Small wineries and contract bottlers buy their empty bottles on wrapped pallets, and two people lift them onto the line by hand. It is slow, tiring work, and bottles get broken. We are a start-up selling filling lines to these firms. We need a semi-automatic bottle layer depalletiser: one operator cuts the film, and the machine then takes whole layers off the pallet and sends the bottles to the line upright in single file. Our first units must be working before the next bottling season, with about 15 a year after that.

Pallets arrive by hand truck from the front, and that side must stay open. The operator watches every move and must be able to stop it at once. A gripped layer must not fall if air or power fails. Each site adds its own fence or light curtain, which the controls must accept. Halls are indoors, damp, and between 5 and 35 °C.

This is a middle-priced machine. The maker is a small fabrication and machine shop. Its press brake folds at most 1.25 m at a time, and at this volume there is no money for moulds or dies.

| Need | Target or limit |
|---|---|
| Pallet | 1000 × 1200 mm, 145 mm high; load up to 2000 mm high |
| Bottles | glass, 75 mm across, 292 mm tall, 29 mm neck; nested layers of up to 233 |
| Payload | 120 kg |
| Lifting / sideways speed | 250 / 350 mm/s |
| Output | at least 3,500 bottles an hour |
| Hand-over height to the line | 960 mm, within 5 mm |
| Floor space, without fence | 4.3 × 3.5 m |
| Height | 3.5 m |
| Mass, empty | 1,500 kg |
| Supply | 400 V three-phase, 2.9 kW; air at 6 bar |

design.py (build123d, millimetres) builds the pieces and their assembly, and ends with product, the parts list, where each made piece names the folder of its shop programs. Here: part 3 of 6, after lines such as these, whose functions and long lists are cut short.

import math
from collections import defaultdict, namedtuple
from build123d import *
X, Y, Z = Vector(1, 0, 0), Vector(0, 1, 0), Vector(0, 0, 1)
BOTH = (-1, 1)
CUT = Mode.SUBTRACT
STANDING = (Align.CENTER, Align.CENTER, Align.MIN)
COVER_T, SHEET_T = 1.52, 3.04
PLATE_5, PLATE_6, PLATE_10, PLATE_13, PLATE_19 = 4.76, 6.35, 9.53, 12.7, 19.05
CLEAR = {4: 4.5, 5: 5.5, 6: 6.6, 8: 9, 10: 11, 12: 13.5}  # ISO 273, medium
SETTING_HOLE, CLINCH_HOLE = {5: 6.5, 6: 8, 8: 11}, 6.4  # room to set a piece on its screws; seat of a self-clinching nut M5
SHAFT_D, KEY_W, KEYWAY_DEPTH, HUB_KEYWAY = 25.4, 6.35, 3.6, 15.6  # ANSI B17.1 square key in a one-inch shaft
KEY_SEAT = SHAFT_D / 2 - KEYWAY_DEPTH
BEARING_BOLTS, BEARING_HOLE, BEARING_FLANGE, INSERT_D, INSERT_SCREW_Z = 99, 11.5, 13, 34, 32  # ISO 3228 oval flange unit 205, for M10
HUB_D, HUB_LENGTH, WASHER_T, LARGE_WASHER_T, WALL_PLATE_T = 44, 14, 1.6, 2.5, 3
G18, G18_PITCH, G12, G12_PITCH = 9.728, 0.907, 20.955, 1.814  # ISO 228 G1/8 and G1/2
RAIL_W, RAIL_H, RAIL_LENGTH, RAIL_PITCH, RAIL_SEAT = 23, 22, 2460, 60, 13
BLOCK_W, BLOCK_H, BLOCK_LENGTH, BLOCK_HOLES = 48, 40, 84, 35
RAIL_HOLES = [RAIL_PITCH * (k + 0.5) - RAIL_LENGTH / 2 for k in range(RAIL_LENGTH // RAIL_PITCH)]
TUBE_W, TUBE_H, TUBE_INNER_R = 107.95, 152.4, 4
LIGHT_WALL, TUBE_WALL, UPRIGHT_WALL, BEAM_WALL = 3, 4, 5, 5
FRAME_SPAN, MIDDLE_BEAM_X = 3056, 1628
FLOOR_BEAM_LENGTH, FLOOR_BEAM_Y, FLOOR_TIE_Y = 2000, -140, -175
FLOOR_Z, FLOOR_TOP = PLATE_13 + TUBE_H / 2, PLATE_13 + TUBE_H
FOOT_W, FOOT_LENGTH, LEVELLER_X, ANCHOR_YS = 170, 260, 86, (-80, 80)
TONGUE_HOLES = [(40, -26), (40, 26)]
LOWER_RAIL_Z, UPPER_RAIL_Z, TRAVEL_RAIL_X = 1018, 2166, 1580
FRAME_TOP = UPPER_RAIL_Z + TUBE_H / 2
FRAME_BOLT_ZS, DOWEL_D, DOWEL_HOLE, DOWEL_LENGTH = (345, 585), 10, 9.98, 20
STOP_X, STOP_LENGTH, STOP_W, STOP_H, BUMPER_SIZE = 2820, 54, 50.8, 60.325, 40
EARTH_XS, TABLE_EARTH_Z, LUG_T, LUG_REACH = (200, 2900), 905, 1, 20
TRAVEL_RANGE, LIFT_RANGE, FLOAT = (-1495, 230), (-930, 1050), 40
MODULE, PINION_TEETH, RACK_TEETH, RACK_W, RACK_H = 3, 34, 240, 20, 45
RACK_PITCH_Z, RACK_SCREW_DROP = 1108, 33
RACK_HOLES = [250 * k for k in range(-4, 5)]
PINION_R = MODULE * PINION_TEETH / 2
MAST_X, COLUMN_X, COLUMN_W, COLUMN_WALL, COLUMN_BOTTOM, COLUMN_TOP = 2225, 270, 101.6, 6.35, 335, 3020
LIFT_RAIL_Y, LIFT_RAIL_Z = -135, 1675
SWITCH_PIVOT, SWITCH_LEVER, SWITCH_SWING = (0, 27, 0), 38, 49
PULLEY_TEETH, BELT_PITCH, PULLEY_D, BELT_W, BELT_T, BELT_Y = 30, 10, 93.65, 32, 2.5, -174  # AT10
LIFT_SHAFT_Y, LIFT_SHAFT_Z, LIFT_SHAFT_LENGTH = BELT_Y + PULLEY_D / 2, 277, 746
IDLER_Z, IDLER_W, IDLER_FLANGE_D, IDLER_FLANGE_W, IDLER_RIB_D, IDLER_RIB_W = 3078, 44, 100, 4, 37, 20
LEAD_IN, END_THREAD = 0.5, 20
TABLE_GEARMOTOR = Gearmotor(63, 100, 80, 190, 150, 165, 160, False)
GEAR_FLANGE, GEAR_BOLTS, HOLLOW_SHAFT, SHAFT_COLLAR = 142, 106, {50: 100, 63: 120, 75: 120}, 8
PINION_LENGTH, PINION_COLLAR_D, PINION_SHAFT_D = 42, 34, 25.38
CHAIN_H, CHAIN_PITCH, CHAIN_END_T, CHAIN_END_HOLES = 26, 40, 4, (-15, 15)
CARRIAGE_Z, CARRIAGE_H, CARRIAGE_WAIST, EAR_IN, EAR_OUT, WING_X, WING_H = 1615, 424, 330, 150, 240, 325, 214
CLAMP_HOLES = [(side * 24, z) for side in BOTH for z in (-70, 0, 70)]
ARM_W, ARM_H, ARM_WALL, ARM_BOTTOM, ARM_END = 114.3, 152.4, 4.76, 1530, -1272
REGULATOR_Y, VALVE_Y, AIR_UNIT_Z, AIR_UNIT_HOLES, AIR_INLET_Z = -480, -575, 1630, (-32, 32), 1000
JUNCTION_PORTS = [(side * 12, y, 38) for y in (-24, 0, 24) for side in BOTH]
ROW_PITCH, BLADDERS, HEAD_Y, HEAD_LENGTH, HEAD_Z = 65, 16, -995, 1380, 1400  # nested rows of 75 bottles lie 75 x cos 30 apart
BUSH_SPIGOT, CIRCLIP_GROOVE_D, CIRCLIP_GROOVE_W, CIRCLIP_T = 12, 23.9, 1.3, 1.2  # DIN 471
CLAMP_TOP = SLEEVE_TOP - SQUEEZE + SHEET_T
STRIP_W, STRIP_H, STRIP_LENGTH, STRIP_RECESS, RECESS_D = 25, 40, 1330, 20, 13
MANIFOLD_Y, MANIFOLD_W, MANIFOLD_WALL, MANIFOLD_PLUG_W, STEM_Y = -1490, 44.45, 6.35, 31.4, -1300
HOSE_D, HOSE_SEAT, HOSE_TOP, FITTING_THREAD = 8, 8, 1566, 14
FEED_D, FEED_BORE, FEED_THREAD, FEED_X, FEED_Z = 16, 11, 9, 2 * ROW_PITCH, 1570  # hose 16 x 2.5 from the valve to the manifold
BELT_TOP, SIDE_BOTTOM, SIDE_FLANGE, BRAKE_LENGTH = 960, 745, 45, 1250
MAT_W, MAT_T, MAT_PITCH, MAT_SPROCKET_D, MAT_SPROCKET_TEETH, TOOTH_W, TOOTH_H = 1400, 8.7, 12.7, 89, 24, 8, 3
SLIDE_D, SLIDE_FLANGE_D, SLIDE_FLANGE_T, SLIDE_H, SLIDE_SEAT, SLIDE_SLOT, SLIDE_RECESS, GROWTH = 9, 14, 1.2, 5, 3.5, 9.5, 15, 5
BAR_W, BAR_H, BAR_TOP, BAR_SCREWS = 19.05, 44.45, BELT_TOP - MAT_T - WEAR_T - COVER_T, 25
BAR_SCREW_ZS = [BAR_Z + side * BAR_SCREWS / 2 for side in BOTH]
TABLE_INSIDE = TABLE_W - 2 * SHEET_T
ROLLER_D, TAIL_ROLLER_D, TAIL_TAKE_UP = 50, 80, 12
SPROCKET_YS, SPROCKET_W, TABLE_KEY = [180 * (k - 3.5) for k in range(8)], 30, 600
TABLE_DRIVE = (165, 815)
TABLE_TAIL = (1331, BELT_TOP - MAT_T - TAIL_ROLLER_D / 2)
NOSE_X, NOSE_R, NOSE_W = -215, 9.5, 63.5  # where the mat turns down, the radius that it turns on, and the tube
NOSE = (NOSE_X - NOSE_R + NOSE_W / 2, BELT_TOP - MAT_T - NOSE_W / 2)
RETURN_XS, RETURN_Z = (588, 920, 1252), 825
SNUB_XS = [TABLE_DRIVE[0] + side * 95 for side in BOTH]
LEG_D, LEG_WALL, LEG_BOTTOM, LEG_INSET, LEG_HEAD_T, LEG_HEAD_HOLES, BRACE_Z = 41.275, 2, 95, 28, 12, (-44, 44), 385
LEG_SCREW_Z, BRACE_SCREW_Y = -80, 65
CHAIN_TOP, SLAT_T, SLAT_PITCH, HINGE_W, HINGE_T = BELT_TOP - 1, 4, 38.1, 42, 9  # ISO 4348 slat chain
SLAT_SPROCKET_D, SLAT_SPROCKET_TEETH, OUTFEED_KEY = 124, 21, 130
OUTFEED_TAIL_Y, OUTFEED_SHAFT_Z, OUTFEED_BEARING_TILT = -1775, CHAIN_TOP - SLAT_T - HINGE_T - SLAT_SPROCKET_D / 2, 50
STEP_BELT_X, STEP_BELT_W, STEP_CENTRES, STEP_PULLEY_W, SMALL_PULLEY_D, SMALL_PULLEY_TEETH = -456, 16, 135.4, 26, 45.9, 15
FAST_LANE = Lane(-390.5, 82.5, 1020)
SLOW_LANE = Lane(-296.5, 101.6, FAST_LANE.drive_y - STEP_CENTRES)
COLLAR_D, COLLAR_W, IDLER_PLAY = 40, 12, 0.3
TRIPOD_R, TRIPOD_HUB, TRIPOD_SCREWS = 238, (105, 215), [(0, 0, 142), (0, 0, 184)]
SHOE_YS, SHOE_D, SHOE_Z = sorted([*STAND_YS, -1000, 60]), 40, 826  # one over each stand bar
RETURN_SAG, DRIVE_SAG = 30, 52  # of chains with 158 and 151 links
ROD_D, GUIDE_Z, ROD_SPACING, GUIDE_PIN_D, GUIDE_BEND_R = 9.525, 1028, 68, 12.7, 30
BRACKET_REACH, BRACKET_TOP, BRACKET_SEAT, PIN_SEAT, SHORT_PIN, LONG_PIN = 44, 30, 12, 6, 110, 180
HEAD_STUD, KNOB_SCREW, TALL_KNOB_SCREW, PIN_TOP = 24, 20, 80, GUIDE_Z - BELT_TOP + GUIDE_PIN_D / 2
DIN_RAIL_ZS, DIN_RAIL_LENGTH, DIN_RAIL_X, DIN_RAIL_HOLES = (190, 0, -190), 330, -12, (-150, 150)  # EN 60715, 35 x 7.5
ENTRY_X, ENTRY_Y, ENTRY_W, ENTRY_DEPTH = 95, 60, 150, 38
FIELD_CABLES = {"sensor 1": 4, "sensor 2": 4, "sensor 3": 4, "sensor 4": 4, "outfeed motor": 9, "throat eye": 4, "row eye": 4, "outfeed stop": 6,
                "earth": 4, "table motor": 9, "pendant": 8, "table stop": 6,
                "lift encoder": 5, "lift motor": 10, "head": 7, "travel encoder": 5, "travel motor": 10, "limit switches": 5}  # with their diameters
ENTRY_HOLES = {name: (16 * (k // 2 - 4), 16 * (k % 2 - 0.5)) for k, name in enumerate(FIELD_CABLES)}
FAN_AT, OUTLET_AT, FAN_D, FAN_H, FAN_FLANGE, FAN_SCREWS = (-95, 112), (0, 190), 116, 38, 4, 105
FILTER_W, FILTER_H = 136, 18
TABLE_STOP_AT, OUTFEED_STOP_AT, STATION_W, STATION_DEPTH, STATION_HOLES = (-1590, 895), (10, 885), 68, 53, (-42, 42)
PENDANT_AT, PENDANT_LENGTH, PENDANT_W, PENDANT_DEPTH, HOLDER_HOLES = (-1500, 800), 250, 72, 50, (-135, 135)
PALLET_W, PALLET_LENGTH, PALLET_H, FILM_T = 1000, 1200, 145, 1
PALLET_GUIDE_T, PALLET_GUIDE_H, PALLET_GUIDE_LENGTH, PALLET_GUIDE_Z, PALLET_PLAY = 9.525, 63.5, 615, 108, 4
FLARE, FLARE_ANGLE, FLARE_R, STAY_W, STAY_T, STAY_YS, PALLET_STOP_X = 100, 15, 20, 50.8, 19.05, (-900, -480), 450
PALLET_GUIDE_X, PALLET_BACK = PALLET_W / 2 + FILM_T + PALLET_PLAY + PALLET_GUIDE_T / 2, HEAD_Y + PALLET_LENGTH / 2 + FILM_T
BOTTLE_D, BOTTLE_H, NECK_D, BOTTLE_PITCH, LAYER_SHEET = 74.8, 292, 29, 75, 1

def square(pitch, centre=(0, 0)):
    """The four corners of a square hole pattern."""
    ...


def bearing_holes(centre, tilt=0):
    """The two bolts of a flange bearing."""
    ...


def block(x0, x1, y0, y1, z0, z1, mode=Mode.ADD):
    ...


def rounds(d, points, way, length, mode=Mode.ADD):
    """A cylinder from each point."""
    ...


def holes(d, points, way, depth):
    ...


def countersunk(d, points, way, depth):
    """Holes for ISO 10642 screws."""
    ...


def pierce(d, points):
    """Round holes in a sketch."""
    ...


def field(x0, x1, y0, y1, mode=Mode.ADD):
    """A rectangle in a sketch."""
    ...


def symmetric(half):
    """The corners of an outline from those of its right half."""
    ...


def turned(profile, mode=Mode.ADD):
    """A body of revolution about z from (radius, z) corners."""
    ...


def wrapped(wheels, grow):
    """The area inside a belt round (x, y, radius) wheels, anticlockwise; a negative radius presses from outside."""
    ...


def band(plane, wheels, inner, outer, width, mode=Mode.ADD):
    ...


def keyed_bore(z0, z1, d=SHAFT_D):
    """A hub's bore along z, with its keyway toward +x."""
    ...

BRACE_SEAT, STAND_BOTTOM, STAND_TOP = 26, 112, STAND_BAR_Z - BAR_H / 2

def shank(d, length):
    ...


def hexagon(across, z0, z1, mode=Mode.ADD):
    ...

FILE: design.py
def make_button_screw(d, length):
    head, key = {5: (9.5, 3), 6: (10.5, 4), 8: (14, 5), 10: (17.5, 6)}[d]
    with BuildPart() as screw:  # ISO 7380
        turned([(0, 0), (head / 2, 0), (head / 2, 0.15 * d), (0.36 * head, 0.4 * d), (0.38 * d, 0.55 * d), (0, 0.55 * d)])
        shank(d, length)
        hexagon(key, 0.22 * d, 0.55 * d, CUT)
    return screw.part


def make_countersunk_screw(d, length):
    with BuildPart() as screw:  # ISO 10642
        turned([(0, -0.62 * d), (d / 2, -0.62 * d), (1.12 * d, 0), (0, 0)])
        shank(d, length)
        hexagon({4: 2.5, 5: 3}[d], -0.44 * d, 0, CUT)
    return screw.part


def make_set_screw(d, length):
    with BuildPart() as screw:  # ISO 4026
        shank(d, length)
        hexagon(d / 2, -d / 3, 0, CUT)
    return screw.part


NUTS = {4: (7, 3.2, 5), 6: (10, 5.2, 7), 8: (13, 6.8, 9.2), 10: (16, 8.4, 11.4), 12: (18, 10.8, 14.4)}  # across flats, height, height with a nylon ring


def make_hex_bolt(d, length):
    with BuildPart() as bolt:  # ISO 4017
        hexagon(NUTS[d][0], 0, {8: 5.3, 12: 7.5}[d])
        shank(d, length)
    return bolt.part


def make_nut(d, thin=False):
    across, height, _ = NUTS[d]
    with BuildPart() as nut:  # ISO 4032 and ISO 4035
        hexagon(across, 0, d / 2 if thin else height)
        holes(d, [(0, 0, 0)], Z, height)
    return nut.part


def make_lock_nut(d):
    across, height, top = NUTS[d]
    with BuildPart() as nut:  # ISO 10511
        add(make_nut(d))
        turned([(d / 2, height), (0.47 * across, height), (0.4 * across, top), (d / 2, top)])
    return nut.part


def make_clinch_nut():
    with BuildPart() as nut:
        turned([(2.5, -0.9), (CLINCH_HOLE / 2, -0.9), (CLINCH_HOLE / 2, 0), (4.35, 0), (4.35, 2), (2.5, 2)])
    return nut.part


def make_dowel():
    with BuildPart() as dowel:  # ISO 2338
        Cylinder(DOWEL_D / 2, DOWEL_LENGTH, align=STANDING)
        chamfer(edges().filter_by(GeomType.CIRCLE), 1)
    return dowel.part


def make_circlip():
    radius = CIRCLIP_GROOVE_D / 2
    eyes = [(side * 3, -radius - 1.9) for side in BOTH]
    with BuildPart() as clip:  # DIN 471
        with BuildSketch():
            with Locations((0, 0.7)):
                Circle(radius + 2.3)
            with Locations(*eyes):
                Circle(2.4)
            Circle(radius, mode=CUT)
            pierce(2, eyes)
            field(-1, 1, -2 * radius, 0, CUT)
        extrude(amount=CIRCLIP_T)
    return clip.part


def make_earth_lug():
    with BuildPart() as lug:
        Cylinder(6, LUG_T, align=STANDING)
        block(0, LUG_REACH, -2.5, 2.5, 0, LUG_T)
        rounds(5.5, [(LUG_REACH, 0, 3)], -X, 9)
        holes(6.4, [(0, 0, 0)], Z, LUG_T)
    return lug.part


def make_slot_nut(d):
    with BuildPart() as nut:
        with BuildSketch(Plane.XZ):
            Polygon(*symmetric([(6, -11), (9.5, -8.2), (9.5, -4.5), (4.8, -4.5), (4.8, -1)]), align=None)
        extrude(amount=11, both=True)
        holes(d, [(0, 0, 0)], -Z, 11)
    return nut.part


def make_key(length):
    with BuildPart() as key:
        with BuildSketch(Plane.YZ.offset(KEY_SEAT)):
            SlotOverall(length, KEY_W, rotation=90)
        extrude(amount=KEY_W)
    return key.part


# ---------------------------------------------------------------- bought: guides, bearings, belts and gears

def make_ring(outside, bore, z0, z1):
    with BuildPart() as ring:
        turned([(bore / 2, z0), (outside / 2, z0), (outside / 2, z1), (bore / 2, z1)])
    return ring.part


def rail_outline(play):
    half = RAIL_W / 2 + play
    return symmetric([(half, 0), (half, 7), (half - 3.5, 10.5), (half - 3.5, 13), (half, 16.5), (half, 19.5), (half - 2.5, RAIL_H + play)])


def make_guide_rail():
    with BuildPart() as rail:
        with BuildSketch(Plane.YZ):
            Polygon(*rail_outline(0), align=None)
        extrude(amount=RAIL_LENGTH / 2, both=True)
        with Locations(*[(x, 0, RAIL_H) for x in RAIL_HOLES]):
            CounterBoreHole(3.5, 5.5, RAIL_H - RAIL_SEAT, RAIL_H)
    return rail.part


def make_guide_block():
    with BuildPart() as carriage:
        block(-29, 29, -BLOCK_W / 2, BLOCK_W / 2, 5.5, BLOCK_H)
        block(-BLOCK_LENGTH / 2, BLOCK_LENGTH / 2, 0.5 - BLOCK_W / 2, BLOCK_W / 2 - 0.5, 6, BLOCK_H - 2)  # end caps and wipers
        with BuildSketch(Plane.YZ):
            Polygon(*rail_outline(0.05), align=None)
        extrude(amount=BLOCK_LENGTH / 2, both=True, mode=CUT)
        holes(6, [(x, y, BLOCK_H) for x, y in square(BLOCK_HOLES)], -Z, 9)
    return carriage.part


def make_bearing_housing():
    with BuildPart() as housing:
        with BuildSketch():
            add(wrapped([(BEARING_BOLTS / 2, 0, 15.5), (0, 0, 34), (-BEARING_BOLTS / 2, 0, 15.5), (0, 0, 34)], 0))
            pierce(BEARING_HOLE, bearing_holes((0, 0)))
        extrude(amount=BEARING_FLANGE)
        Cylinder(32, 27, align=STANDING)
        holes(INSERT_D + 0.2, [(0, 0, 0)], Z, 27)
    return housing.part


def make_bearing_insert():
    with BuildPart() as insert:
        add(make_ring(INSERT_D, SHAFT_D, 2, 37))
        holes(6, [(0, 0, INSERT_SCREW_Z)], Y, INSERT_D)
    return insert.part


def make_rack():
    """Its pitch line is the x axis, with a gap between two teeth at the origin."""
    pitch, slope = math.pi * MODULE, math.tan(math.radians(20))
    half, root = pitch * RACK_TEETH / 2, -1.25 * MODULE
    flanks = [(pitch / 4 - root * slope, root), (pitch / 4 - MODULE * slope, MODULE)]
    teeth = [(half - pitch * (k + 0.5) + x, z) for k in range(RACK_TEETH) for x, z in symmetric(flanks)]
    with BuildPart() as rack:
        with BuildSketch(Plane.XZ):
            Polygon((-half, root), (-half, MODULE - RACK_H), (half, MODULE - RACK_H), (half, root), *teeth, align=None)
            pierce(SETTING_HOLE[6], [(x, -RACK_SCREW_DROP) for x in RACK_HOLES])
        extrude(amount=-RACK_W)
    return rack.part


def make_pinion():
    """Involute teeth with 0.2 of backlash; one tooth points to +y."""
    pressure = math.radians(20)
    base, flank = PINION_R * math.cos(pressure), []
    for r in (PINION_R - 1.25 * MODULE, *[base + (PINION_R + MODULE - base) * k / 5 for k in range(6)]):
        roll = math.acos(min(base / r, 1))
        turn = (math.pi * MODULE / 2 - 0.2) / (2 * PINION_R) + math.tan(pressure) - pressure - math.tan(roll) + roll
        flank.append((r * math.sin(turn), r * math.cos(turn)))
    with BuildPart() as pinion:
        with BuildSketch():
            Polygon(*[Vector(p).rotate(Axis.Z, 360 * k / PINION_TEETH) for k in range(PINION_TEETH) for p in symmetric(flank)], align=None)
        extrude(amount=-RACK_W)
        rounds(60, [(0, 0, 0)], -Z, PINION_LENGTH)
        keyed_bore(-PINION_LENGTH, 0)
    return pinion.part


def toothed_disc(d, teeth, width):
    with BuildSketch() as outline:
        Circle(d / 2)
        with PolarLocations(d / 2, teeth, start_angle=180 / teeth):
            Circle(0.75 * d / teeth, mode=CUT)
    extrude(outline.sketch, width / 2, both=True)


def wheel_hub(width, hub_d=HUB_D, bore=SHAFT_D):
    rounds(hub_d, [(0, 0, width / 2)], Z, HUB_LENGTH)
    keyed_bore(-width / 2, width / 2 + HUB_LENGTH, bore)
    holes(6, [(0, 0, (width + HUB_LENGTH) / 2)], Y, hub_d)


def make_slat_sprocket():
    with BuildPart() as sprocket:
        toothed_disc(SLAT_SPROCKET_D, SLAT_SPROCKET_TEETH, SPROCKET_W)
        wheel_hub(SPROCKET_W)
    return sprocket.part


def make_mat_sprocket():
    with BuildPart() as sprocket:
        Cylinder(MAT_SPROCKET_D / 2, SPROCKET_W)
        toothed_disc(MAT_SPROCKET_D + 2 * TOOTH_H, MAT_SPROCKET_TEETH, TOOTH_W)
        wheel_hub(SPROCKET_W)
    return sprocket.part


def make_shaft_collar():
    with BuildPart() as collar:
        add(make_ring(COLLAR_D, SHAFT_D, -COLLAR_W / 2, COLLAR_W / 2))
        holes(6, [(0, 0, 0)], Y, COLLAR_D)
    return collar.part


def make_pulley(d, teeth, width, hub_d=HUB_D, bore=SHAFT_D):
    with BuildPart() as pulley:
        toothed_disc(d, teeth, width)
        for side in BOTH:
            rounds(d + IDLER_FLANGE_D - PULLEY_D, [(0, 0, side * width / 2)], Z * -side, IDLER_FLANGE_W)
        wheel_hub(width, hub_d, bore)
    return pulley.part


def make_lift_belt():
    with BuildPart() as belt:  # the back without its teeth
        band(Plane.YZ, [(0, 0, PULLEY_D / 2), (0, IDLER_Z - LIFT_SHAFT_Z, PULLEY_D / 2)], 0, BELT_T, BELT_W)
    return belt.part


def make_step_belt():
    with BuildPart() as belt:  # the back without its teeth
        band(Plane.YZ, [(FAST_LANE.drive_y, 0, SMALL_PULLEY_D / 2), (SLOW_LANE.drive_y, 0, PULLEY_D / 2)], 0, BELT_T, STEP_BELT_W)
    return belt.part


def make_belt_clamp():
    """A toothed plate that holds both ends of a lift belt against the carriage."""
    with BuildPart() as clamp:
        block(-32, 32, 0, 10, -100, 100)
        with Locations(*[(0, 0, BELT_PITCH * (k - 9.5)) for k in range(20)]):
            Box(BELT_W + 2, 5, 5, mode=CUT)
        holes(6, [(x, 0, z) for x, z in CLAMP_HOLES], Y, 10)
    return clamp.part

def make_mat_belt():
    snub, drape = -ROLLER_D / 2 - MAT_T, 100
    wheels = [(*TABLE_TAIL, TAIL_ROLLER_D / 2), *[(NOSE_X, NOSE[1] - down * (NOSE_W / 2 - NOSE_R), NOSE_R) for down in BOTH],
              (SNUB_XS[0], RETURN_Z, snub), (*TABLE_DRIVE, MAT_SPROCKET_D / 2), (SNUB_XS[1], RETURN_Z, snub),
              (RETURN_XS[-1], RETURN_Z - snub + drape, drape)]
    with BuildPart() as belt:  # flat-top modules as one band, and each row of tooth pockets as a groove
        band(Plane.XZ, wheels, 0, MAT_T, MAT_W)
        for y in SPROCKET_YS:
            band(Plane.XZ.offset(y), wheels, -1, TOOTH_H, TOOTH_W + 0.2, CUT)
    return belt.part


def chain_wheels(lane):
    """The return run hangs over the shoes. It sags deepest next to the drive sprocket, where it takes up wear."""
    depth, radius, crest = HINGE_T + SLAT_T, SLAT_SPROCKET_D / 2, SHOE_Z + SHOE_D / 2
    wheels = [(lane.drive_y, OUTFEED_SHAFT_Z, radius), (OUTFEED_TAIL_Y, OUTFEED_SHAFT_Z, radius)]
    for y, following in zip(SHOE_YS, [*SHOE_YS[1:], None]):
        middle, sag, curve = ((y + following) / 2, RETURN_SAG, 600) if following else (y + 0.6 * (lane.drive_y - y), DRIVE_SAG, 150)
        wheels += [(y, SHOE_Z, -SHOE_D / 2 - depth), (middle, crest - sag + depth + curve, curve)]
    return wheels


def make_slat_chain(lane):
    with BuildPart() as chain:  # slats and hinges as one band
        band(Plane.YZ, chain_wheels(lane), HINGE_T, HINGE_T + SLAT_T, lane.width)
        band(Plane.YZ, chain_wheels(lane), 0, HINGE_T + 1, HINGE_W)
        with Locations((0, (OUTFEED_TAIL_Y + lane.drive_y) / 2, CHAIN_TOP)):
            with GridLocations(0, SLAT_PITCH, 1, int((lane.drive_y - OUTFEED_TAIL_Y) / SLAT_PITCH)):
                Box(lane.width, 1.6, 3, mode=CUT)
    return chain.part


def make_roller_axle():
    with BuildPart() as axle:
        Cylinder(10, TABLE_INSIDE)
        for side in BOTH:
            holes(8, [(0, 0, side * TABLE_INSIDE / 2)], Z * -side, END_THREAD)
    return axle.part


def make_roller(d):
    half, tube = MAT_W / 2 + 5, d / 2
    upper = [(tube, half), (10.05, half), (10.05, half - 20), (tube - 3, half - 20)]
    with BuildPart() as roller:
        turned(upper + [(r, -z) for r, z in reversed(upper)])
    return roller.part


def make_energy_chain(chain):
    """The bend lies about the origin; the first run goes along +x on the -y side, the second on the +y side."""
    def links(height, width, mode):
        with BuildSketch() as side_view:
            Circle(chain.radius + height / 2)
            Circle(chain.radius - height / 2, mode=CUT)
            field(0, 2 * chain.radius, -2 * chain.radius, 2 * chain.radius, CUT)
            for y, run in runs:
                field(0, run, y - height / 2, y + height / 2)
        extrude(side_view.sketch, width / 2, both=True, mode=mode)

    runs = [(-chain.radius, chain.first), (chain.radius, chain.second)]
    with BuildPart() as carrier:  # its links as one piece
        links(CHAIN_H, chain.width, Mode.ADD)
        links(CHAIN_H - 7, chain.width - 8, CUT)
        with Locations(*[(x, y) for y, run in runs for x in range(CHAIN_PITCH, run, CHAIN_PITCH)]):
            Box(18, CHAIN_H, chain.width - 12, mode=CUT)
        with PolarLocations(chain.radius, 6, start_angle=105, angular_range=180):
            Box(CHAIN_H + 4, 18, chain.width - 12, mode=CUT)
    return carrier.part


def make_chain_end(chain):
    with BuildPart() as end:
        block(-CHAIN_PITCH / 2, CHAIN_PITCH / 2, -chain.width / 2 - 3, chain.width / 2 + 3, 0, CHAIN_END_T + CHAIN_H)
        block(-CHAIN_PITCH / 2, CHAIN_PITCH / 2, -chain.width / 2, chain.width / 2, CHAIN_END_T, CHAIN_END_T + CHAIN_H, CUT)
        countersunk(5, [(0, y, CHAIN_END_T) for y in CHAIN_END_HOLES], -Z, CHAIN_END_T)
    return end.part


def make_buffer():
    with BuildPart() as buffer:
        turned([(0, -158), (11, -158), (11, -60), (12.5, -60), (12.5, 20), (4, 20), (4, 47), (22, 47), (22, 63), (18, 67), (0, 67)])
        hexagon(32, 0, 8)
    return buffer.part


def make_bumper():
    with BuildPart() as bumper:
        Cylinder(BUMPER_SIZE / 2, BUMPER_SIZE, align=STANDING)
        fillet(edges().sort_by(Axis.Z)[-1], 4)
        shank(8, 10)
    return bumper.part


# ---------------------------------------------------------------- bought: gearmotors
# The output flange's face lies on z = 0 and the output runs along +z; the worm lies at x = size, its motor toward -y.
# Motors are drawn along their own axis, with the worm's middle at the origin.

def housing_half(unit):
    return unit.size + 9


def motor_start(unit):
    return housing_half(unit) + 40 + unit.variator


def motor_end(unit):
    return motor_start(unit) + unit.motor_length


def make_gearbox(unit):
    half, face = housing_half(unit), HOLLOW_SHAFT[unit.size] / 2 - SHAFT_COLLAR
    worm, outer = Vector(unit.size, 0, unit.reach), unit.reach + face
    with BuildPart() as gearbox:
        with BuildSketch(Plane.XY.offset(unit.reach)):
            with Locations((15, 0)):
                RectangleRounded(2 * half + 30, 2 * half, 12)
        extrude(amount=face, both=True)
        with BuildSketch(Plane.XY.offset(outer)):
            RectangleRounded(2 * half - 14, 2 * half - 14, 8)
            Circle(half - 16, mode=CUT)
            pierce(22, square(2 * half - 30))
            with Locations((half + 10, 0)):
                with GridLocations(9, 0, 3, 1):
                    Rectangle(4, 2 * half - 24)  # cooling ribs
        extrude(amount=-8, mode=CUT)
        holes(8.5, [(x, y, outer) for x, y in square(2 * half - 30)], -Z, 14)
        holes(6.8, [Vector(half - 25, 0, outer).rotate(Axis.Z, 45 * k) for k in range(8)], -Z, 12)
        holes(unit.size + 4, [(0, 0, outer)], -Z, 7)  # seat of the lip seal
        rounds(86, [(0, 0, 0)], Z, unit.reach)
        with BuildSketch():
            RectangleRounded(GEAR_FLANGE, GEAR_FLANGE, 16)
            pierce(10, square(GEAR_BOLTS))
        extrude(amount=16)
        holes(120, [(0, 0, 0)], Z, 7)
        with Locations(Plane(worm - Y * half, z_dir=-Y)):
            Cone(34, unit.flange_d / 2 - 14, 14, align=STANDING)
        rounds(unit.flange_d - 20, [worm - Y * (half + 14)], -Y, 14)
        rounds(unit.flange_d, [worm - Y * (half + 28)], -Y, 12)
        holes(unit.hollow_d + 0.2, [(0, 0, 0)], Z, outer)
        holes(1.5 * unit.size + 6, [(0, 0, unit.reach - 18)], Z, 36)
        holes(unit.size / 2 + 0.2, [worm + Y * (half - 8)], -Y, 2 * half + 32)
    return gearbox.part


def collar_screw_z(unit):
    return unit.reach + (HOLLOW_SHAFT[unit.size] - SHAFT_COLLAR) / 2


def make_worm_wheel(unit):
    half = HOLLOW_SHAFT[unit.size] / 2
    with BuildPart() as wheel:
        rounds(unit.hollow_d, [(0, 0, unit.reach - half)], Z, 2 * half)
        rounds(1.5 * unit.size - 1, [(0, 0, unit.reach - 14)], Z, 28)
        keyed_bore(unit.reach - half, unit.reach + half, unit.bore)
        holes(5, [(0, 0, collar_screw_z(unit))], Y, unit.hollow_d / 2)
    return wheel.part


def make_lip_seal(unit):
    seat = unit.reach + HOLLOW_SHAFT[unit.size] / 2 - SHAFT_COLLAR - 7
    return make_ring(unit.size + 4, unit.hollow_d + 0.1, seat, seat + 6)


def make_motor(unit):
    start, end, radius = motor_start(unit), motor_end(unit), unit.motor_d / 2
    with BuildPart() as motor:
        rounds(unit.motor_d, [(0, 0, start)], Z, 14)
        rounds(unit.motor_d - 24, [(0, 0, start)], Z, unit.motor_length)
        with BuildSketch(Plane.XY.offset(start + 24)):
            with PolarLocations(radius - 8, 28):
                Rectangle(14, 3)
        extrude(amount=unit.motor_length - 24)
        with BuildSketch(Plane((radius - 20, 0, start + 80), Y, X)):
            RectangleRounded(86, 90, 8)  # terminal box
        extrude(amount=72)
        holes(radius + 1, [(0, 0, start + 16)], Z, unit.motor_length - 32)
        holes(20.1, [(0, 0, end)], -Z, unit.motor_length)
    return motor.part


def fan_start(unit):
    return motor_end(unit) + (55 if unit.brake else 20)


def make_rotor(unit):
    """Worm, shaft, rotor and fan."""
    fan = fan_start(unit)
    with BuildPart() as rotor:
        Cylinder(unit.size / 4, 2 * unit.size)
        rounds(20, [(0, 0, 0)], Z, fan + (50 if unit.brake else 18))
        rounds(unit.motor_d / 2, [(0, 0, motor_start(unit) + 30)], Z, unit.motor_length - 60)
        with BuildSketch(Plane.XY.offset(fan)):
            with PolarLocations(0, 3, angular_range=180):
                Rectangle(unit.motor_d - 30, 3)
        extrude(amount=18)
    return rotor.part


def make_fan_cowl(unit):
    start, end, radius = motor_end(unit), fan_start(unit) + (64 if unit.brake else 42), unit.motor_d / 2
    with BuildPart() as cowl:
        turned([(radius - 2, start), (radius, start), (radius, end - 12), (radius - 4, end - 4), (radius - 12, end), (0, end),
                (0, end - 2), (radius - 13, end - 2), (radius - 2, end - 13)])
        with BuildSketch(Plane.XY.offset(end)):
            with PolarLocations(radius - 28, 16):
                Rectangle(20, 6)
        extrude(amount=-2, mode=CUT)
    return cowl.part


def make_brake(unit):
    return make_ring(unit.motor_d - 46, 20.4, motor_end(unit), motor_end(unit) + 50)


def make_encoder(unit):
    return make_ring(58, 20.2, fan_start(unit) + 24, fan_start(unit) + 62)


HANDWHEEL_AT = (105, 98, 180)


def make_variator():
    unit = TABLE_GEARMOTOR
    end, radius = motor_start(unit), unit.flange_d / 2
    start, (x, y, z) = end - unit.variator, HANDWHEEL_AT
    with BuildPart() as variator:
        turned([(10.1, start), (radius, start), (radius, start + 14), (radius - 14, start + 20), (radius - 14, end - 22),
                (radius - 8, end - 14), (radius - 8, end), (10.1, end)])
        with BuildSketch(Plane.XY.offset(start + 36)):
            with PolarLocations(radius - 8, 32):
                Rectangle(16, 4)
        extrude(amount=90)
        with BuildSketch(Plane((x - 12, 0, z), X, -Y)):
            RectangleRounded(70, 72, 12)  # speed control
        extrude(amount=56, both=True)
        rounds(22, [(x, 0, z)], Y, y)
        rounds(26, [(-30, 0, start + 105), (-70, 0, start + 50)], Y, radius - 4)  # sight glass and filler
    return variator.part


def make_handwheel():
    with BuildPart() as wheel:
        Cylinder(53, 34, align=STANDING)
        fillet(edges().filter_by(GeomType.CIRCLE), 10)
        holes(62, [(0, 0, 34)], -Z, 6)
    return wheel.part


# ---------------------------------------------------------------- bought: conveyor fittings

def make_guide_bracket():
    """Its back lies on a conveyor's side at y = 0; z counts from the belt."""
    rows = [(-115, 62, 0, 24), (-80, 74, 0, 44), (-40, 86, 0, 58), (0, 96, 0, 65), (BRACKET_TOP, 102, 26, 66)]  # z, width, near, far
    screws = [(0, -BRACKET_SEAT, z - BELT_TOP) for z in BAR_SCREW_ZS]
    with BuildPart() as bracket:
        for z, width, near, far in rows:
            with BuildSketch(Plane.XY.offset(z)):
                with Locations((0, -(near + far) / 2)):
                    RectangleRounded(width, far - near, 9)
        loft(ruled=True)
        holes(CLEAR[8], screws, Y, BRACKET_SEAT)
        holes(16, screws, -Y, 60)
        holes(12, [(0, -BRACKET_REACH, BRACKET_TOP)], -Z, HEAD_STUD + 4)
    return bracket.part


def make_guide_head(screw):
    """A post that screws into a guide bracket; a star knob sets the guide's pin in its eye."""
    top = PIN_TOP + screw - 2
    with BuildPart() as head:
        turned([(0, BRACKET_TOP - HEAD_STUD), (6, BRACKET_TOP - HEAD_STUD), (6, BRACKET_TOP), (18, BRACKET_TOP), (18, top - 4), (10, top), (0, top)])
        holes(GUIDE_PIN_D, [(0, -20, GUIDE_Z - BELT_TOP)], Y, 40)
        holes(8, [(0, 0, top)], -Z, screw + 2)
    return head.part


def make_star_knob(screw):
    with BuildPart() as knob:
        shank(8, screw)
        Cylinder(10, 10, align=STANDING)
        with BuildSketch(Plane.XY.offset(10)):
            Circle(21)
            with PolarLocations(25, 6):
                Circle(7, mode=CUT)
        extrude(amount=16)
    return knob.part


def make_rod_clamp():
    """Clips over two guide rods, whose axes lie on y = 0, and is screwed to the end of a pin."""
    wrap = 2
    with BuildPart() as clamp:
        with BuildSketch(Plane.XZ.offset(-wrap)):
            RectangleRounded(72, ROD_SPACING + 16, 3)
        extrude(amount=20 + wrap)
        holes(ROD_D, [(-36, 0, side * ROD_SPACING / 2) for side in BOTH], X, 72)
        holes(GUIDE_PIN_D, [(0, -PIN_SEAT, 0)], -Y, 20)
        holes(CLEAR[6], [(0, 0, 0)], -Y, PIN_SEAT)
        holes(RECESS_D, [(0, 0, 0)], Y, wrap)
    return clamp.part


def make_support_head():
    with BuildPart() as head:
        with BuildSketch():
            RectangleRounded(114, 50, 10)
            pierce(CLEAR[8], [(x, 0) for x in LEG_HEAD_HOLES])
        extrude(amount=-LEG_HEAD_T)
        turned([(LEG_D / 2, -105), (27, -105), (31, -LEG_HEAD_T), (LEG_D / 2, -LEG_HEAD_T)])
        rounds(20, [(0, -LEG_D / 2 - 2, LEG_SCREW_Z)], -Y, 11)
        holes(8, [(0, 0, LEG_SCREW_Z)], -Y, LEG_D)
    return head.part


def make_leg_collar():
    with BuildPart() as collar:
        Cylinder(29, 92)
        chamfer(edges().filter_by(GeomType.CIRCLE), 3)
        Hole(LEG_D / 2)
        holes(8, [(0, 0, 0)], X, LEG_D)
    return collar.part


def make_brace_joint():
    with BuildPart() as joint:
        add(make_leg_collar())
        rounds(56, [(0, 8, 0)], Y, 82)
        Hole(LEG_D / 2)
        holes(LEG_D, [(0, BRACE_SEAT, 0)], Y, 90)
        holes(8, [(0, BRACE_SCREW_Y, 0)], X, LEG_D)
    return joint.part


def make_tube_insert():
    crest = LEG_D / 2 - LEG_WALL + 0.04  # its barbs as the tube squeezes them
    barbs = [corner for z in range(0, 36, 9) for corner in ((crest - 1, z), (crest - 1, z + 2), (crest, z + 2), (crest, z + 6))]
    with BuildPart() as insert:
        turned([(8, -6), (LEG_D / 2, -6), (LEG_D / 2, 0), *barbs, (crest - 1, 36), (8, 36)])
    return insert.part


def make_foot(d):
    with BuildPart() as foot:
        turned([(0, 0), (d / 2, 0), (d / 2, 8), (16, 20), (12, 28), (0, 28)])
    return foot.part


def make_foot_stem(height):
    with BuildPart() as stem:
        rounds(16, [(0, 0, 28)], Z, height - 28)
        hexagon(17, 28, 36)
    return stem.part


def make_tripod():
    rows = [(20, 46, 112, 212), (80, 42, 116, 200), (140, 38, 102, 178), (195, 35, 72, 146), (TRIPOD_R, 32, 44, 112)]  # radius, width, bottom, top
    with BuildPart() as leg:
        for radius, width, bottom, top in rows:
            with BuildSketch(Plane.YZ.offset(radius)):
                with Locations((0, (bottom + top) / 2)):
                    RectangleRounded(width, top - bottom, 10)
        loft()
        rounds(36, [(TRIPOD_R, 0, 42)], Z, 66)
        holes(16, [(TRIPOD_R, 0, 42)], Z, 50)
    bottom, top = TRIPOD_HUB
    with BuildPart() as tripod:
        rounds(78, [(0, 0, bottom)], Z, top - bottom)
        with PolarLocations(0, 3):
            add(leg.part)
        holes(8, TRIPOD_SCREWS, -X, LEG_D)
        holes(LEG_D, [(0, 0, STAND_BOTTOM)], Z, top - STAND_BOTTOM)
    return tripod.part


# ---------------------------------------------------------------- bought: air and electrics

def make_push_fitting():
    with BuildPart() as fitting:
        turned([(3, -FITTING_THREAD), (G18 / 2, -FITTING_THREAD), (G18 / 2, 0), (7, 0), (7, 18), (5.5, 18), (5.5, 20), (7, 20), (7, 22),
                (HOSE_D / 2, 22), (HOSE_D / 2, HOSE_SEAT), (3, HOSE_SEAT)])
    return fitting.part


def make_feed_fitting():
    with BuildPart() as fitting:
        turned([(0, -FEED_THREAD), (G12 / 2, -FEED_THREAD), (G12 / 2, 0), (11.5, 0), (11.5, 28), (9.5, 28), (9.5, 30), (11.5, 30), (11.5, 32), (0, 32)])
        hexagon(24, 0, 10)
        holes(FEED_D, [(0, 0, HOSE_SEAT)], Z, 32)
        holes(FEED_BORE, [(0, 0, HOSE_SEAT)], -Z, HOSE_SEAT + FEED_THREAD)
    return fitting.part


def make_hose_loop():
    """From a fitting on the manifold, over the front carrier bar, to a fitting on a bladder."""
    span, start = STEM_Y - MANIFOLD_Y, HEAD_Z + MANIFOLD_W + HOSE_SEAT
    spring, end = HOSE_TOP - span / 2 - start, CLAMP_TOP + HOSE_SEAT - start
    with BuildPart() as hose:
        with BuildLine(Plane.YZ) as path:
            Line((0, 0), (0, spring))
            ThreePointArc((0, spring), (span / 2, spring + span / 2), (span, spring))
            Line((span, spring), (span, end))
        with BuildSketch():
            Circle(HOSE_D / 2)
            Circle(HOSE_D / 2 - 1, mode=CUT)
        sweep(path=path.line)
    return hose.part


def wall_plate(xs):
    """The bracket of a unit, with a screw at each x: the wall is z = 0, and y is up."""
    block(xs[0] - 8, xs[1] + 8, -12, 12, 0, WALL_PLATE_T)
    holes(CLEAR[5], [(x, 0, 0) for x in xs], Z, WALL_PLATE_T)


def make_regulator():
    with BuildPart() as regulator:
        wall_plate(AIR_UNIT_HOLES)
        block(-22, 22, -26, 14, 0, 52)
        rounds(42, [(0, -26, 29)], -Y, 66)  # filter bowl
        fillet(edges().sort_by(Axis.Y)[0], 10)
        rounds(9, [(0, -92, 29)], -Y, 12)
        rounds(30, [(0, 14, 29)], Y, 22)  # knob
        rounds(34, [(0, -6, 52)], Z, 12)  # gauge
    return regulator.part


def make_grip_valve():
    with BuildPart() as valve:
        wall_plate(AIR_UNIT_HOLES)
        block(-24, 24, -40, 8, 0, 36)
        block(-22, 0, 8, 40, 4, 32)  # coil
        rounds(18, [(12, 8, 18)], Y, 28)  # pressure switch
        rounds(13, [(-10, -40, 18), (10, -40, 18)], -Y, 20)  # silencer and relief valve
    return valve.part


def make_junction_box():
    with BuildPart() as box:
        wall_plate(AIR_UNIT_HOLES)
        block(-24, 24, -40, 40, 0, 30)
        rounds(10, JUNCTION_PORTS, -Z, 8)  # keyed sockets M8
    return box.part


def mushroom(x, z):
    """The knob of an emergency stop."""
    rounds(28, [(x, 0, z)], Z, 14)
    rounds(40, [(x, 0, z + 14)], Z, 16)


def make_stop_station():
    with BuildPart() as station:
        Box(STATION_W, STATION_W, STATION_DEPTH, align=STANDING)
        fillet(edges().filter_by(Axis.Z), 6)
        wall_plate(STATION_HOLES)
        mushroom(0, STATION_DEPTH)
    return station.part


def make_pendant():
    """Lies in its holder, buttons outward: up, down, left, right, grip, release, conveyors and cycle."""
    face = WALL_PLATE_T + PENDANT_DEPTH
    with BuildPart() as pendant:
        block(-PENDANT_LENGTH / 2, PENDANT_LENGTH / 2, -PENDANT_W / 2, PENDANT_W / 2, WALL_PLATE_T, face)
        fillet(edges().filter_by(Axis.Z), 10)
        rounds(20, [(36 * k - 26, side * 14, face) for k in range(4) for side in BOTH], Z, 6)
        mushroom(40 - PENDANT_LENGTH / 2, face)
        block(20, 100, PENDANT_W / 2, PENDANT_W / 2 + 8, 18, 38)  # enabling switch
    return pendant.part


def make_pendant_holder():
    floor, front = -PENDANT_W / 2, WALL_PLATE_T + PENDANT_DEPTH + 1
    with BuildPart() as holder:
        block(-100, 100, floor - WALL_PLATE_T, floor + 8, 0, front + WALL_PLATE_T)
        block(-100, 100, floor, 0, 0, front, CUT)
        block(-100, 100, floor, 0, 0, WALL_PLATE_T)
        wall_plate(HOLDER_HOLES)
    return holder.part


def make_proximity_sensor():
    """M12 x 1; its face is z = 0."""
    with BuildPart() as sensor:
        turned([(0, -68), (4, -68), (4, -60), (6, -60), (6, 0), (0, 0)])
    return sensor.part


def make_limit_switch():
    """EN 50047; it lies on z = 0, with its head toward +y."""
    with BuildPart() as switch:
        with BuildSketch():
            with Locations((0, -16)):
                RectangleRounded(31, 52, 3)
            pierce(CLEAR[4], [(-10, 0), (10, 0)])
        extrude(amount=24)
        block(-11, 11, 10, 32, 0, 24)
        holes(6.1, [SWITCH_PIVOT], Z, 24)
    return switch.part


def make_switch_lever():
    """A limit switch's spindle with its roller lever along +x; a spring in the head turns it back."""
    with BuildPart() as lever:
        with BuildSketch(Plane.XY.offset(26)):
            with Locations((SWITCH_LEVER / 2, 0)):
                SlotCenterToCenter(SWITCH_LEVER, 9)
        extrude(amount=3)
        rounds(6, [(0, 0, 8), (SWITCH_LEVER, 0, 8)], Z, 18)
        rounds(18, [(SWITCH_LEVER, 0, 8)], Z, 12)
    return lever.part


def make_photo_eye():
    """Clips on a guide pin, which runs along y, and looks over the rod clamp."""
    with BuildPart() as eye:
        block(-9, 9, -16, 16, -2.5, 68)
        rounds(14, [(0, 16, 56)], Y, 3)
        holes(GUIDE_PIN_D, [(0, -16, 0)], Y, 32)
    return eye.part


def make_din_rail():
    with BuildPart() as rail:
        with BuildSketch(Plane.YZ):
            Polygon(*symmetric([(13.5, 0), (13.5, 6.5), (17.5, 6.5), (17.5, 7.5), (12.5, 7.5), (12.5, 1)]), align=None)
        extrude(amount=DIN_RAIL_LENGTH / 2, both=True)
        holes(CLEAR[5], [(x, 0, 0) for x in DIN_RAIL_HOLES], Z, 1)
    return rail.part


Module = namedtuple("Module", "rail xs width height depth grams bought")
MODULES = {
    "Breaker": Module(0, (-148,), 54, 85, 72, 350, "circuit breaker 3-pole 400 V C16"),
    "Power supply": Module(0, (-90,), 55, 125, 115, 650, "power supply 400 V to 24 V 5 A"),
    "PLC": Module(0, (10,), 140, 100, 78, 530, "PLC 24 V 12 W, 32 inputs, 10 outputs, two encoder counters"),
    "Safety relay": Module(0, (105,), 45, 100, 115, 300, "programmable safety relay 24 V 3 W, 20 inputs, 4 safe outputs"),
    "Lift inverter": Module(1, (-130,), 90, 170, 150, 1500, "inverter 400 V 2.2 kW 5.5 A with safe torque off and brake output"),
    "Travel inverter": Module(1, (-40,), 72, 150, 140, 1100, "inverter 400 V 0.75 kW 2.3 A with safe torque off and brake output"),
    "Braking resistor": Module(1, (45,), 40, 165, 62, 450, "braking resistor 150 ohm 200 W in a housing, with thermostat"),
    "Motor starter": Module(2, (-150, -100), 45, 130, 100, 550, "motor starter 400 V 1.6 A, contactor with 24 V coil and overload relay"),
    "Terminal block": Module(2, (25,), 170, 55, 48, 400, "terminal block, 32 double-deck ways 2.5 mm2, with earth terminals and 2 A fuses for 24 V"),
}


def make_module(name):
    """A device that clips on a DIN rail; z counts from the mounting panel."""
    module = MODULES[name]
    with BuildPart() as device:
        block(-module.width / 2, module.width / 2, -module.height / 2, module.height / 2, 3, module.depth - 16)
        block(-module.width / 2, module.width / 2, 18 - module.height / 2, module.height / 2 - 18, 3, module.depth)
        with BuildSketch(Plane.YZ):
            Polygon(*symmetric([(19, 3), (17, 6.5), (17.5, 6.5), (17.5, 7.5)]), align=None)  # its catches go under the rail's lips
        extrude(amount=module.width, both=True, mode=CUT)
    return device.part


def make_panel_device(d, height):
    """A button, switch or inlet for a 22 mm hole; the panel's face is z = 0."""
    with BuildPart() as device:
        turned([(0, -36), (10, -36), (10, -14), (11, -14), (11, 0), (15, 0), (15, height / 3), (d / 2, height / 3 + 1),
                (d / 2, height - 3), (d / 2 - 3, height), (0, height)])
    return device.part


def make_cabinet_fan():
    """A 120 mm fan with its finger guard; its flange lies on z = 0."""
    with BuildPart() as fan:
        with BuildSketch():
            RectangleRounded(FAN_D + 4, FAN_D + 4, 6)
            pierce(CLEAR[4], square(FAN_SCREWS))
        extrude(amount=FAN_FLANGE)
        Cylinder(FAN_D / 2 + 1.5, FAN_H, align=STANDING)
        holes(FAN_D, [(0, 0, 0)], Z, FAN_H - 2)
        rounds(46, [(0, 0, 6)], Z, FAN_H - 8)
        with PolarLocations(38, 7):
            with Locations(Pos(Z=20) * Rot(X=40)):
                Box(36, 26, 1.5)
        with BuildSketch(Plane.XY.offset(FAN_H)):
            with PolarLocations(41, 24):
                Rectangle(30, 5)
        extrude(amount=-2, mode=CUT)
    return fan.part


def make_air_filter():
    with BuildPart() as grille:  # without the filter mat in it
        with BuildSketch():
            RectangleRounded(FILTER_W, FILTER_W, 6)
            pierce(CLEAR[4], square(FAN_SCREWS))
            with GridLocations(0, 10, 1, 9):
                Rectangle(FAN_D, 8, mode=CUT)
        extrude(amount=FILTER_H)
        holes(FAN_D, [(0, 0, 0)], Z, FILTER_H - WALL_PLATE_T)
        holes(10, [(x, y, WALL_PLATE_T) for x, y in square(FAN_SCREWS)], Z, FILTER_H)
    return grille.part


def make_cable_entry():
    with BuildPart() as entry:
        block(-ENTRY_W / 2 - 5, ENTRY_W / 2 + 5, -ENTRY_DEPTH / 2 - 5, ENTRY_DEPTH / 2 + 5, 0, 8)
        block(-ENTRY_W / 2, ENTRY_W / 2, -ENTRY_DEPTH / 2, ENTRY_DEPTH / 2, -8, 0)
        for name, d in FIELD_CABLES.items():
            holes(d, [(*ENTRY_HOLES[name], 8)], -Z, 16)
    return entry.part


def make_grommet():
    with BuildPart() as grommet:
        turned([(5, -5), (10, -5), (10, 0), (13, 0), (13, 3), (5, 3)])
    return grommet.part


# ---------------------------------------------------------------- what it works on

def make_pallet():
    board, runner = 22, 100
    xs, ys = ([k * (size - runner) / 2 for k in (-1, 0, 1)] for size in (PALLET_W, PALLET_LENGTH))
    with BuildPart() as pallet:
        for y in ys:
            for z in (0, PALLET_H - 2 * board):
                block(-PALLET_W / 2, PALLET_W / 2, y - runner / 2, y + runner / 2, z, z + board)
        with Locations(*[(x, y, board) for x in xs for y in ys]):
            Box(runner, runner, PALLET_H - 3 * board, align=STANDING)
        with Locations((0, 0, PALLET_H - board)):
            with GridLocations((PALLET_W - runner) / 6, 0, 7, 1):
                Box(runner, PALLET_LENGTH, board, align=STANDING)
    return pallet.part


def make_bottle_layer():
    """Fifteen nested rows of wine bottles, drawn as one piece on a thin sheet."""
    rows, longest = BLADDERS - 1, PALLET_LENGTH // BOTTLE_PITCH
    with BuildPart() as bottle:
        turned([(0, LAYER_SHEET), (BOTTLE_D / 2, LAYER_SHEET), (BOTTLE_D / 2, 176), (BOTTLE_D / 2 - 7, 195), (NECK_D / 2, 210),
                (NECK_D / 2, BOTTLE_H), (0, BOTTLE_H)])
    with BuildPart() as layer:
        Box(PALLET_W, PALLET_LENGTH, LAYER_SHEET, align=STANDING)
        counts = [longest - row % 2 for row in range(rows)]
        with Locations(*[(ROW_PITCH * (row - (rows - 1) / 2), BOTTLE_PITCH * (k - (count - 1) / 2)) for row, count in enumerate(counts) for k in range(count)]):
            add(bottle.part)
    return layer.part


def make_film():
    """Stretch film, loosened and pulled down below the top layer's shoulders."""
    with BuildPart() as film:
        for wall, mode in ((FILM_T, Mode.ADD), (0, CUT)):
            for z, slack in ((20, 0), (PALLET_H, 0), (400, 12), (620, 15)):
                with BuildSketch(Plane.XY.offset(z)):
                    Rectangle(PALLET_W + 2 * (slack + wall), PALLET_LENGTH + 2 * (slack + wall))
            loft(ruled=True, mode=mode)
        for plane, half in ((Plane.XZ, PALLET_W / 2), (Plane.YZ, PALLET_LENGTH / 2)):
            with BuildSketch(plane):
                with BuildLine():
                    ThreePointArc((10 - half, 620), (0, 555), (half - 10, 620))
                    Line((half - 10, 620), (10 - half, 620))
                make_face()
                Polygon(*symmetric([(half - 40, 20), (half - 130, 80)]), align=None)
            extrude(amount=PALLET_LENGTH, both=True, mode=CUT)
    return film.part


# ---------------------------------------------------------------- where each copy goes, what holds it, and when it is fitted

PLACES, BODIES, JOINS, JOINTS, COUPLES, ORDER, CABLES = defaultdict(list), defaultdict(list), [], [], [], [], []
HERE, MAST = Location(), Pos(X=MAST_X)


def spot(point, way, across=None):
    """A place whose z points along way, and whose x points across."""
    return Plane(origin=point, x_dir=across, z_dir=way).location


def fit(body, piece, places):
    """Adds a copy of the piece to the body at each place, and gives their names."""
    names = [f"{piece}-{len(PLACES[piece]) + k + 1}" for k in range(len(places))]
    PLACES[piece] += places
    BODIES[body] += names
    return names


def place_of(name):
    piece, _, number = name.rpartition("-")
    return PLACES[piece][int(number) - 1]


def on(names, points, turn=HERE):
    """The places of the given points on each of the named copies."""
    return [place_of(name) * Pos(*point) * turn for name in names for point in points]


def join(how, firsts, seconds):
    """Joins the firsts to the seconds, an equal share to each."""
    JOINS.extend([first, seconds[k * len(seconds) // len(firsts)], how] for k, first in enumerate(firsts))


def put(names, way, travel):
    return {"put": names, "from": way, "travel": travel}


def put_along(names, travel=45, then=()):
    """Steps that bring copies in along their own z axes, as screws go in; then is their further way out."""
    ways = defaultdict(list)
    for name in names:
        ways[tuple(round(v, 6) for v in Plane(place_of(name)).z_dir)].append(name)
    return [{"put": alike, "path": [Vector(way) * travel, *then]} if then else put(alike, way, travel) for way, alike in ways.items()]


def group(name, first, *steps):
    """A sub-assembly that is built aside."""
    ORDER.append({"group": name, "steps": [{"put": first}, *steps]})
    return ["@" + name]


def hinge(body, parent, place):
    JOINTS.append({"name": body, "type": "hinge", "on": parent, "moves": body, "at": place.position, "axis": Plane(place).z_dir})


Drive = namedtuple("Drive", "gearbox wheel motor rotor parts")


def fit_gearmotor(name, unit, parent, output, place):
    axis, spinning = place * spot((unit.size, 0, unit.reach), -Y, X), f"{name.lower()} rotor"
    gearbox, wheel = fit(parent, f"{name} gearbox", [place]), fit(output, f"{name} worm wheel", [place])
    motor, rotor = fit(parent, f"{name} motor", [axis]), fit(spinning, f"{name} rotor", [axis])
    parts = gearbox + wheel + motor + rotor + fit(parent, f"{name} lip seal", [place]) + fit(parent, f"{name} fan cowl", [axis])
    if unit.brake:
        parts += fit(parent, f"{name} brake", [axis]) + fit(parent, f"{name} encoder", [axis])
    if unit.variator:
        parts += fit(parent, "Variator", [axis]) + fit(parent, "Variator handwheel", [axis * spot(HANDWHEEL_AT, Y)])
    hinge(output, parent, place * Pos(Z=unit.reach))
    hinge(spinning, parent, axis)
    COUPLES.append({"follows": spinning, "drive": output, "ratio": unit.ratio, "between": rotor + wheel, "unit": True})
    return Drive(gearbox, wheel, motor, rotor, parts)


def set_screws(body, piece, hubs, points, way=Y, on_d=SHAFT_D):
    """Steps that fit a screw to each hub, whose tip bears on the shaft or tube; the points lie on its axis."""
    length = int(piece.rpartition("x")[2])
    return put_along(fit(body, piece, [place * spot(way * (on_d / 2 + length), way) for place in on(hubs, points)]))


def hub_screws(body, wheels, width=SPROCKET_W, bore=SHAFT_D):
    return set_screws(body, "Set screw M6x10", wheels, [(0, 0, (width + HUB_LENGTH) / 2)], on_d=bore)


def collar_screw(body, drive, unit):
    return set_screws(body, "Set screw M5x8", drive.wheel, [(0, 0, collar_screw_z(unit))], on_d=unit.bore)


def lock_bearings(body, bearings):
    return set_screws(body, "Set screw M6x6", [insert for _, insert in bearings], [(0, 0, INSERT_SCREW_Z)])


def fit_bearing(parent, body, place):
    return fit(parent, "Flange bearing", [place]) + fit(body, "Bearing insert", [place])


def bolt_bearing(bearing, sheet, room, then=()):
    """Nuts on the bearing, with screws from outside a conveyor's side."""
    bolts = bearing_holes((0, 0))
    screws = fit("frame", f"Button screw M10x{30 if sheet == SHEET_T else 35}", on(bearing[:1], [(x, y, -sheet) for x, y in bolts], FLIP))
    return put_along(fit("frame", "Lock nut M10", on(bearing[:1], [(x, y, BEARING_FLANGE) for x, y in bolts])), room, then) + put_along(screws)


def washered_screws(body, piece, places, travel=45, then=()):
    """Steps that fit M6 screws, each with a washer to spread its load."""
    return put_along(fit(body, "Washer M6", places)) + put_along(fit(body, piece, [place * Pos(Z=WASHER_T) for place in places]), travel, then)


def sliding_screws(plastics, points):
    """Steps that screw polyethylene down through slide bushes."""
    bushes = fit("frame", "Slide bush", on(plastics, points))
    return put_along(bushes) + put_along(fit("frame", "Button screw M6x16", on(bushes, [(0, 0, SLIDE_H)])))


def wall_screws(body, piece, units, xs):
    return fit(body, piece, on(units, [(x, 0, WALL_PLATE_T) for x in xs]))


def clinch(sheet, t, screws, cover=COVER_T):
    """Steps that press a nut into a sheet's back for each screw of a cover."""
    nuts = fit("frame", "Clinch nut M5", on(screws, [(0, 0, -cover - t)], FLIP))
    join("press", nuts, sheet)
    return put_along(nuts, 15)


def earth_stud(place, t):
    """A lug on a screw of its own through a sheet, which is bare there; gives the lug and the steps."""
    lug = fit("frame", "Earth lug", [place])
    return lug, [*put_along(fit("frame", "Button screw M6x16", [place * Pos(Z=-t) * FLIP])), *put_along(lug),
                 *put_along(fit("frame", "Lock nut M6", [place * Pos(Z=LUG_T)]))]


def bar_ends(bars, length, side, stand_off):
    """The places of the two screws in one end of each cross bar."""
    return on(bars, [(side * (length / 2 + stand_off), 0, up * BAR_SCREWS / 2) for up in BOTH], Rot(Y=90 * side))


def screw_rails(body, rails, blocks, along):
    """Steps that screw rails down; the blocks are pushed aside for the screws under them."""
    screws = fit(body, "Rail screw M6x25", on(rails, [(x, 0, RAIL_SEAT) for x in RAIL_HOLES]))
    covered = [screw for screw in screws if any((place_of(screw).position - place_of(name).position).length < RAIL_PITCH for name in blocks)]
    return (put_along([screw for screw in screws if screw not in covered])
            + [{**step, "aside": {name: along * 2 * RAIL_PITCH for name in blocks}} for step in put_along(covered)])


FLIP = Rot(X=180)
CHAIN_SCREWS = [(0, y, CHAIN_END_T) for y in CHAIN_END_HOLES]
JOINTS += [
    {"name": "travel", "type": "slide", "on": "frame", "moves": "mast", "at": [MAST_X, -RAIL_H, LOWER_RAIL_Z], "axis": X, "range": TRAVEL_RANGE},
    {"name": "lift", "type": "slide", "on": "mast", "moves": "carriage", "at": [MAST_X, LIFT_RAIL_Y, CARRIAGE_Z], "axis": Z, "range": LIFT_RANGE},
    {"name": "float", "type": "slide", "on": "carriage", "moves": "head", "at": [MAST_X, HEAD_Y, ARM_BOTTOM], "axis": Z, "range": [0, FLOAT], "holds_by": "load"},
]

# Base and frame. Steelwork is MIG-welded with fillets, then coated; all screws in tapped metal are set with threadlocker.
floor_units, foot_plates, gussets = [], [], []

for name, x, inward, outward, stay in (("left", 0, (1,), -1, None), ("middle", MIDDLE_BEAM_X, BOTH, 0, "Short stay"), ("right", FRAME_SPAN, (-1,), 1, "Long stay")):
    floor_beam = fit("frame", "Floor beam", [Pos(x, FLOOR_BEAM_Y, FLOOR_Z)])
    caps = fit("frame", "Floor cap", [spot((x, FLOOR_BEAM_Y + end * (FLOOR_BEAM_LENGTH / 2 - SHEET_T), FLOOR_Z), Y * end, X) for end in BOTH])
    plates = fit("frame", "Foot plate", [spot((x, FLOOR_BEAM_Y + end * (FLOOR_BEAM_LENGTH - FOOT_LENGTH) / 2, 0), Z, X * inward[0]) for end in BOTH])
    tongues = fit("frame", "Tie tongue", [spot((x + side * TUBE_W / 2, FLOOR_TIE_Y, FLOOR_TOP - LIGHT_WALL), Z, X * side) for side in inward])
    steps = [*put_along(caps), put(plates, -Z, 30), put(tongues, Z, 40)]
    join("weld", caps + plates + tongues, floor_beam)
    if outward:
        gussets += fit("frame", "Gusset", [Pos(x + outward * (TUBE_W + PLATE_5) / 2, TUBE_H / 2)])
        join("weld", gussets[-1:], floor_beam)
        steps.append(put(gussets[-1:], X * outward, 90))
    if stay:
        side = inward[-1]
        stays = fit("frame", stay, [spot((x + side * TUBE_W / 2, y, PALLET_GUIDE_Z), X * side, Z) for y in STAY_YS])
        pallet_guide = fit("frame", "Pallet guide", [spot((MAST_X - side * PALLET_GUIDE_X, PALLET_BACK, PALLET_GUIDE_Z), Z * -side, X * -side)])
        join("weld", stays * 2, floor_beam + pallet_guide)
        steps += [*put_along(stays), put(pallet_guide, X * side, 45)]
    floor_units.append(group(f"{name} floor beam", floor_beam, *steps))
    foot_plates += plates
table_tie = fit("frame", "Table tie", [Pos(MIDDLE_BEAM_X / 2, FLOOR_TIE_Y, FLOOR_Z)])
pallet_tie = fit("frame", "Pallet tie", [Pos((MIDDLE_BEAM_X + FRAME_SPAN) / 2, FLOOR_TIE_Y, FLOOR_Z)])
pallet_stops = fit("frame", "Pallet stop", [spot((MAST_X + side * PALLET_STOP_X, FLOOR_TIE_Y - TUBE_W / 2, PALLET_GUIDE_Z), -Y, Z) for side in BOTH])
join("weld", pallet_stops, pallet_tie)
back_stop = group("back stop", pallet_tie, *put_along(pallet_stops))
tie_screws = fit("frame", "Cap screw M10x20", [tongue * Pos(x, y, LIGHT_WALL) for tongue in PLACES["Tie tongue"] for x, y in TONGUE_HOLES])
jam_nuts, levellers = (fit("frame", piece, on(foot_plates, [(LEVELLER_X, 0, z)])) for piece, z in (("Nut M12", PLATE_13), ("Hex bolt M12x60", 60)))

uprights = fit("frame", "Left upright", [Pos(0, TUBE_H / 2)]) + fit("frame", "Right upright", [Pos(FRAME_SPAN, TUBE_H / 2)])
beams = fit("frame", "Top beam", [Pos(Z=UPPER_RAIL_Z)]) + fit("frame", "Lower beam", [Pos(Z=LOWER_RAIL_Z)])
caps = fit("frame", "Tube cap", on(uprights, [(0, 0, FRAME_TOP)]))
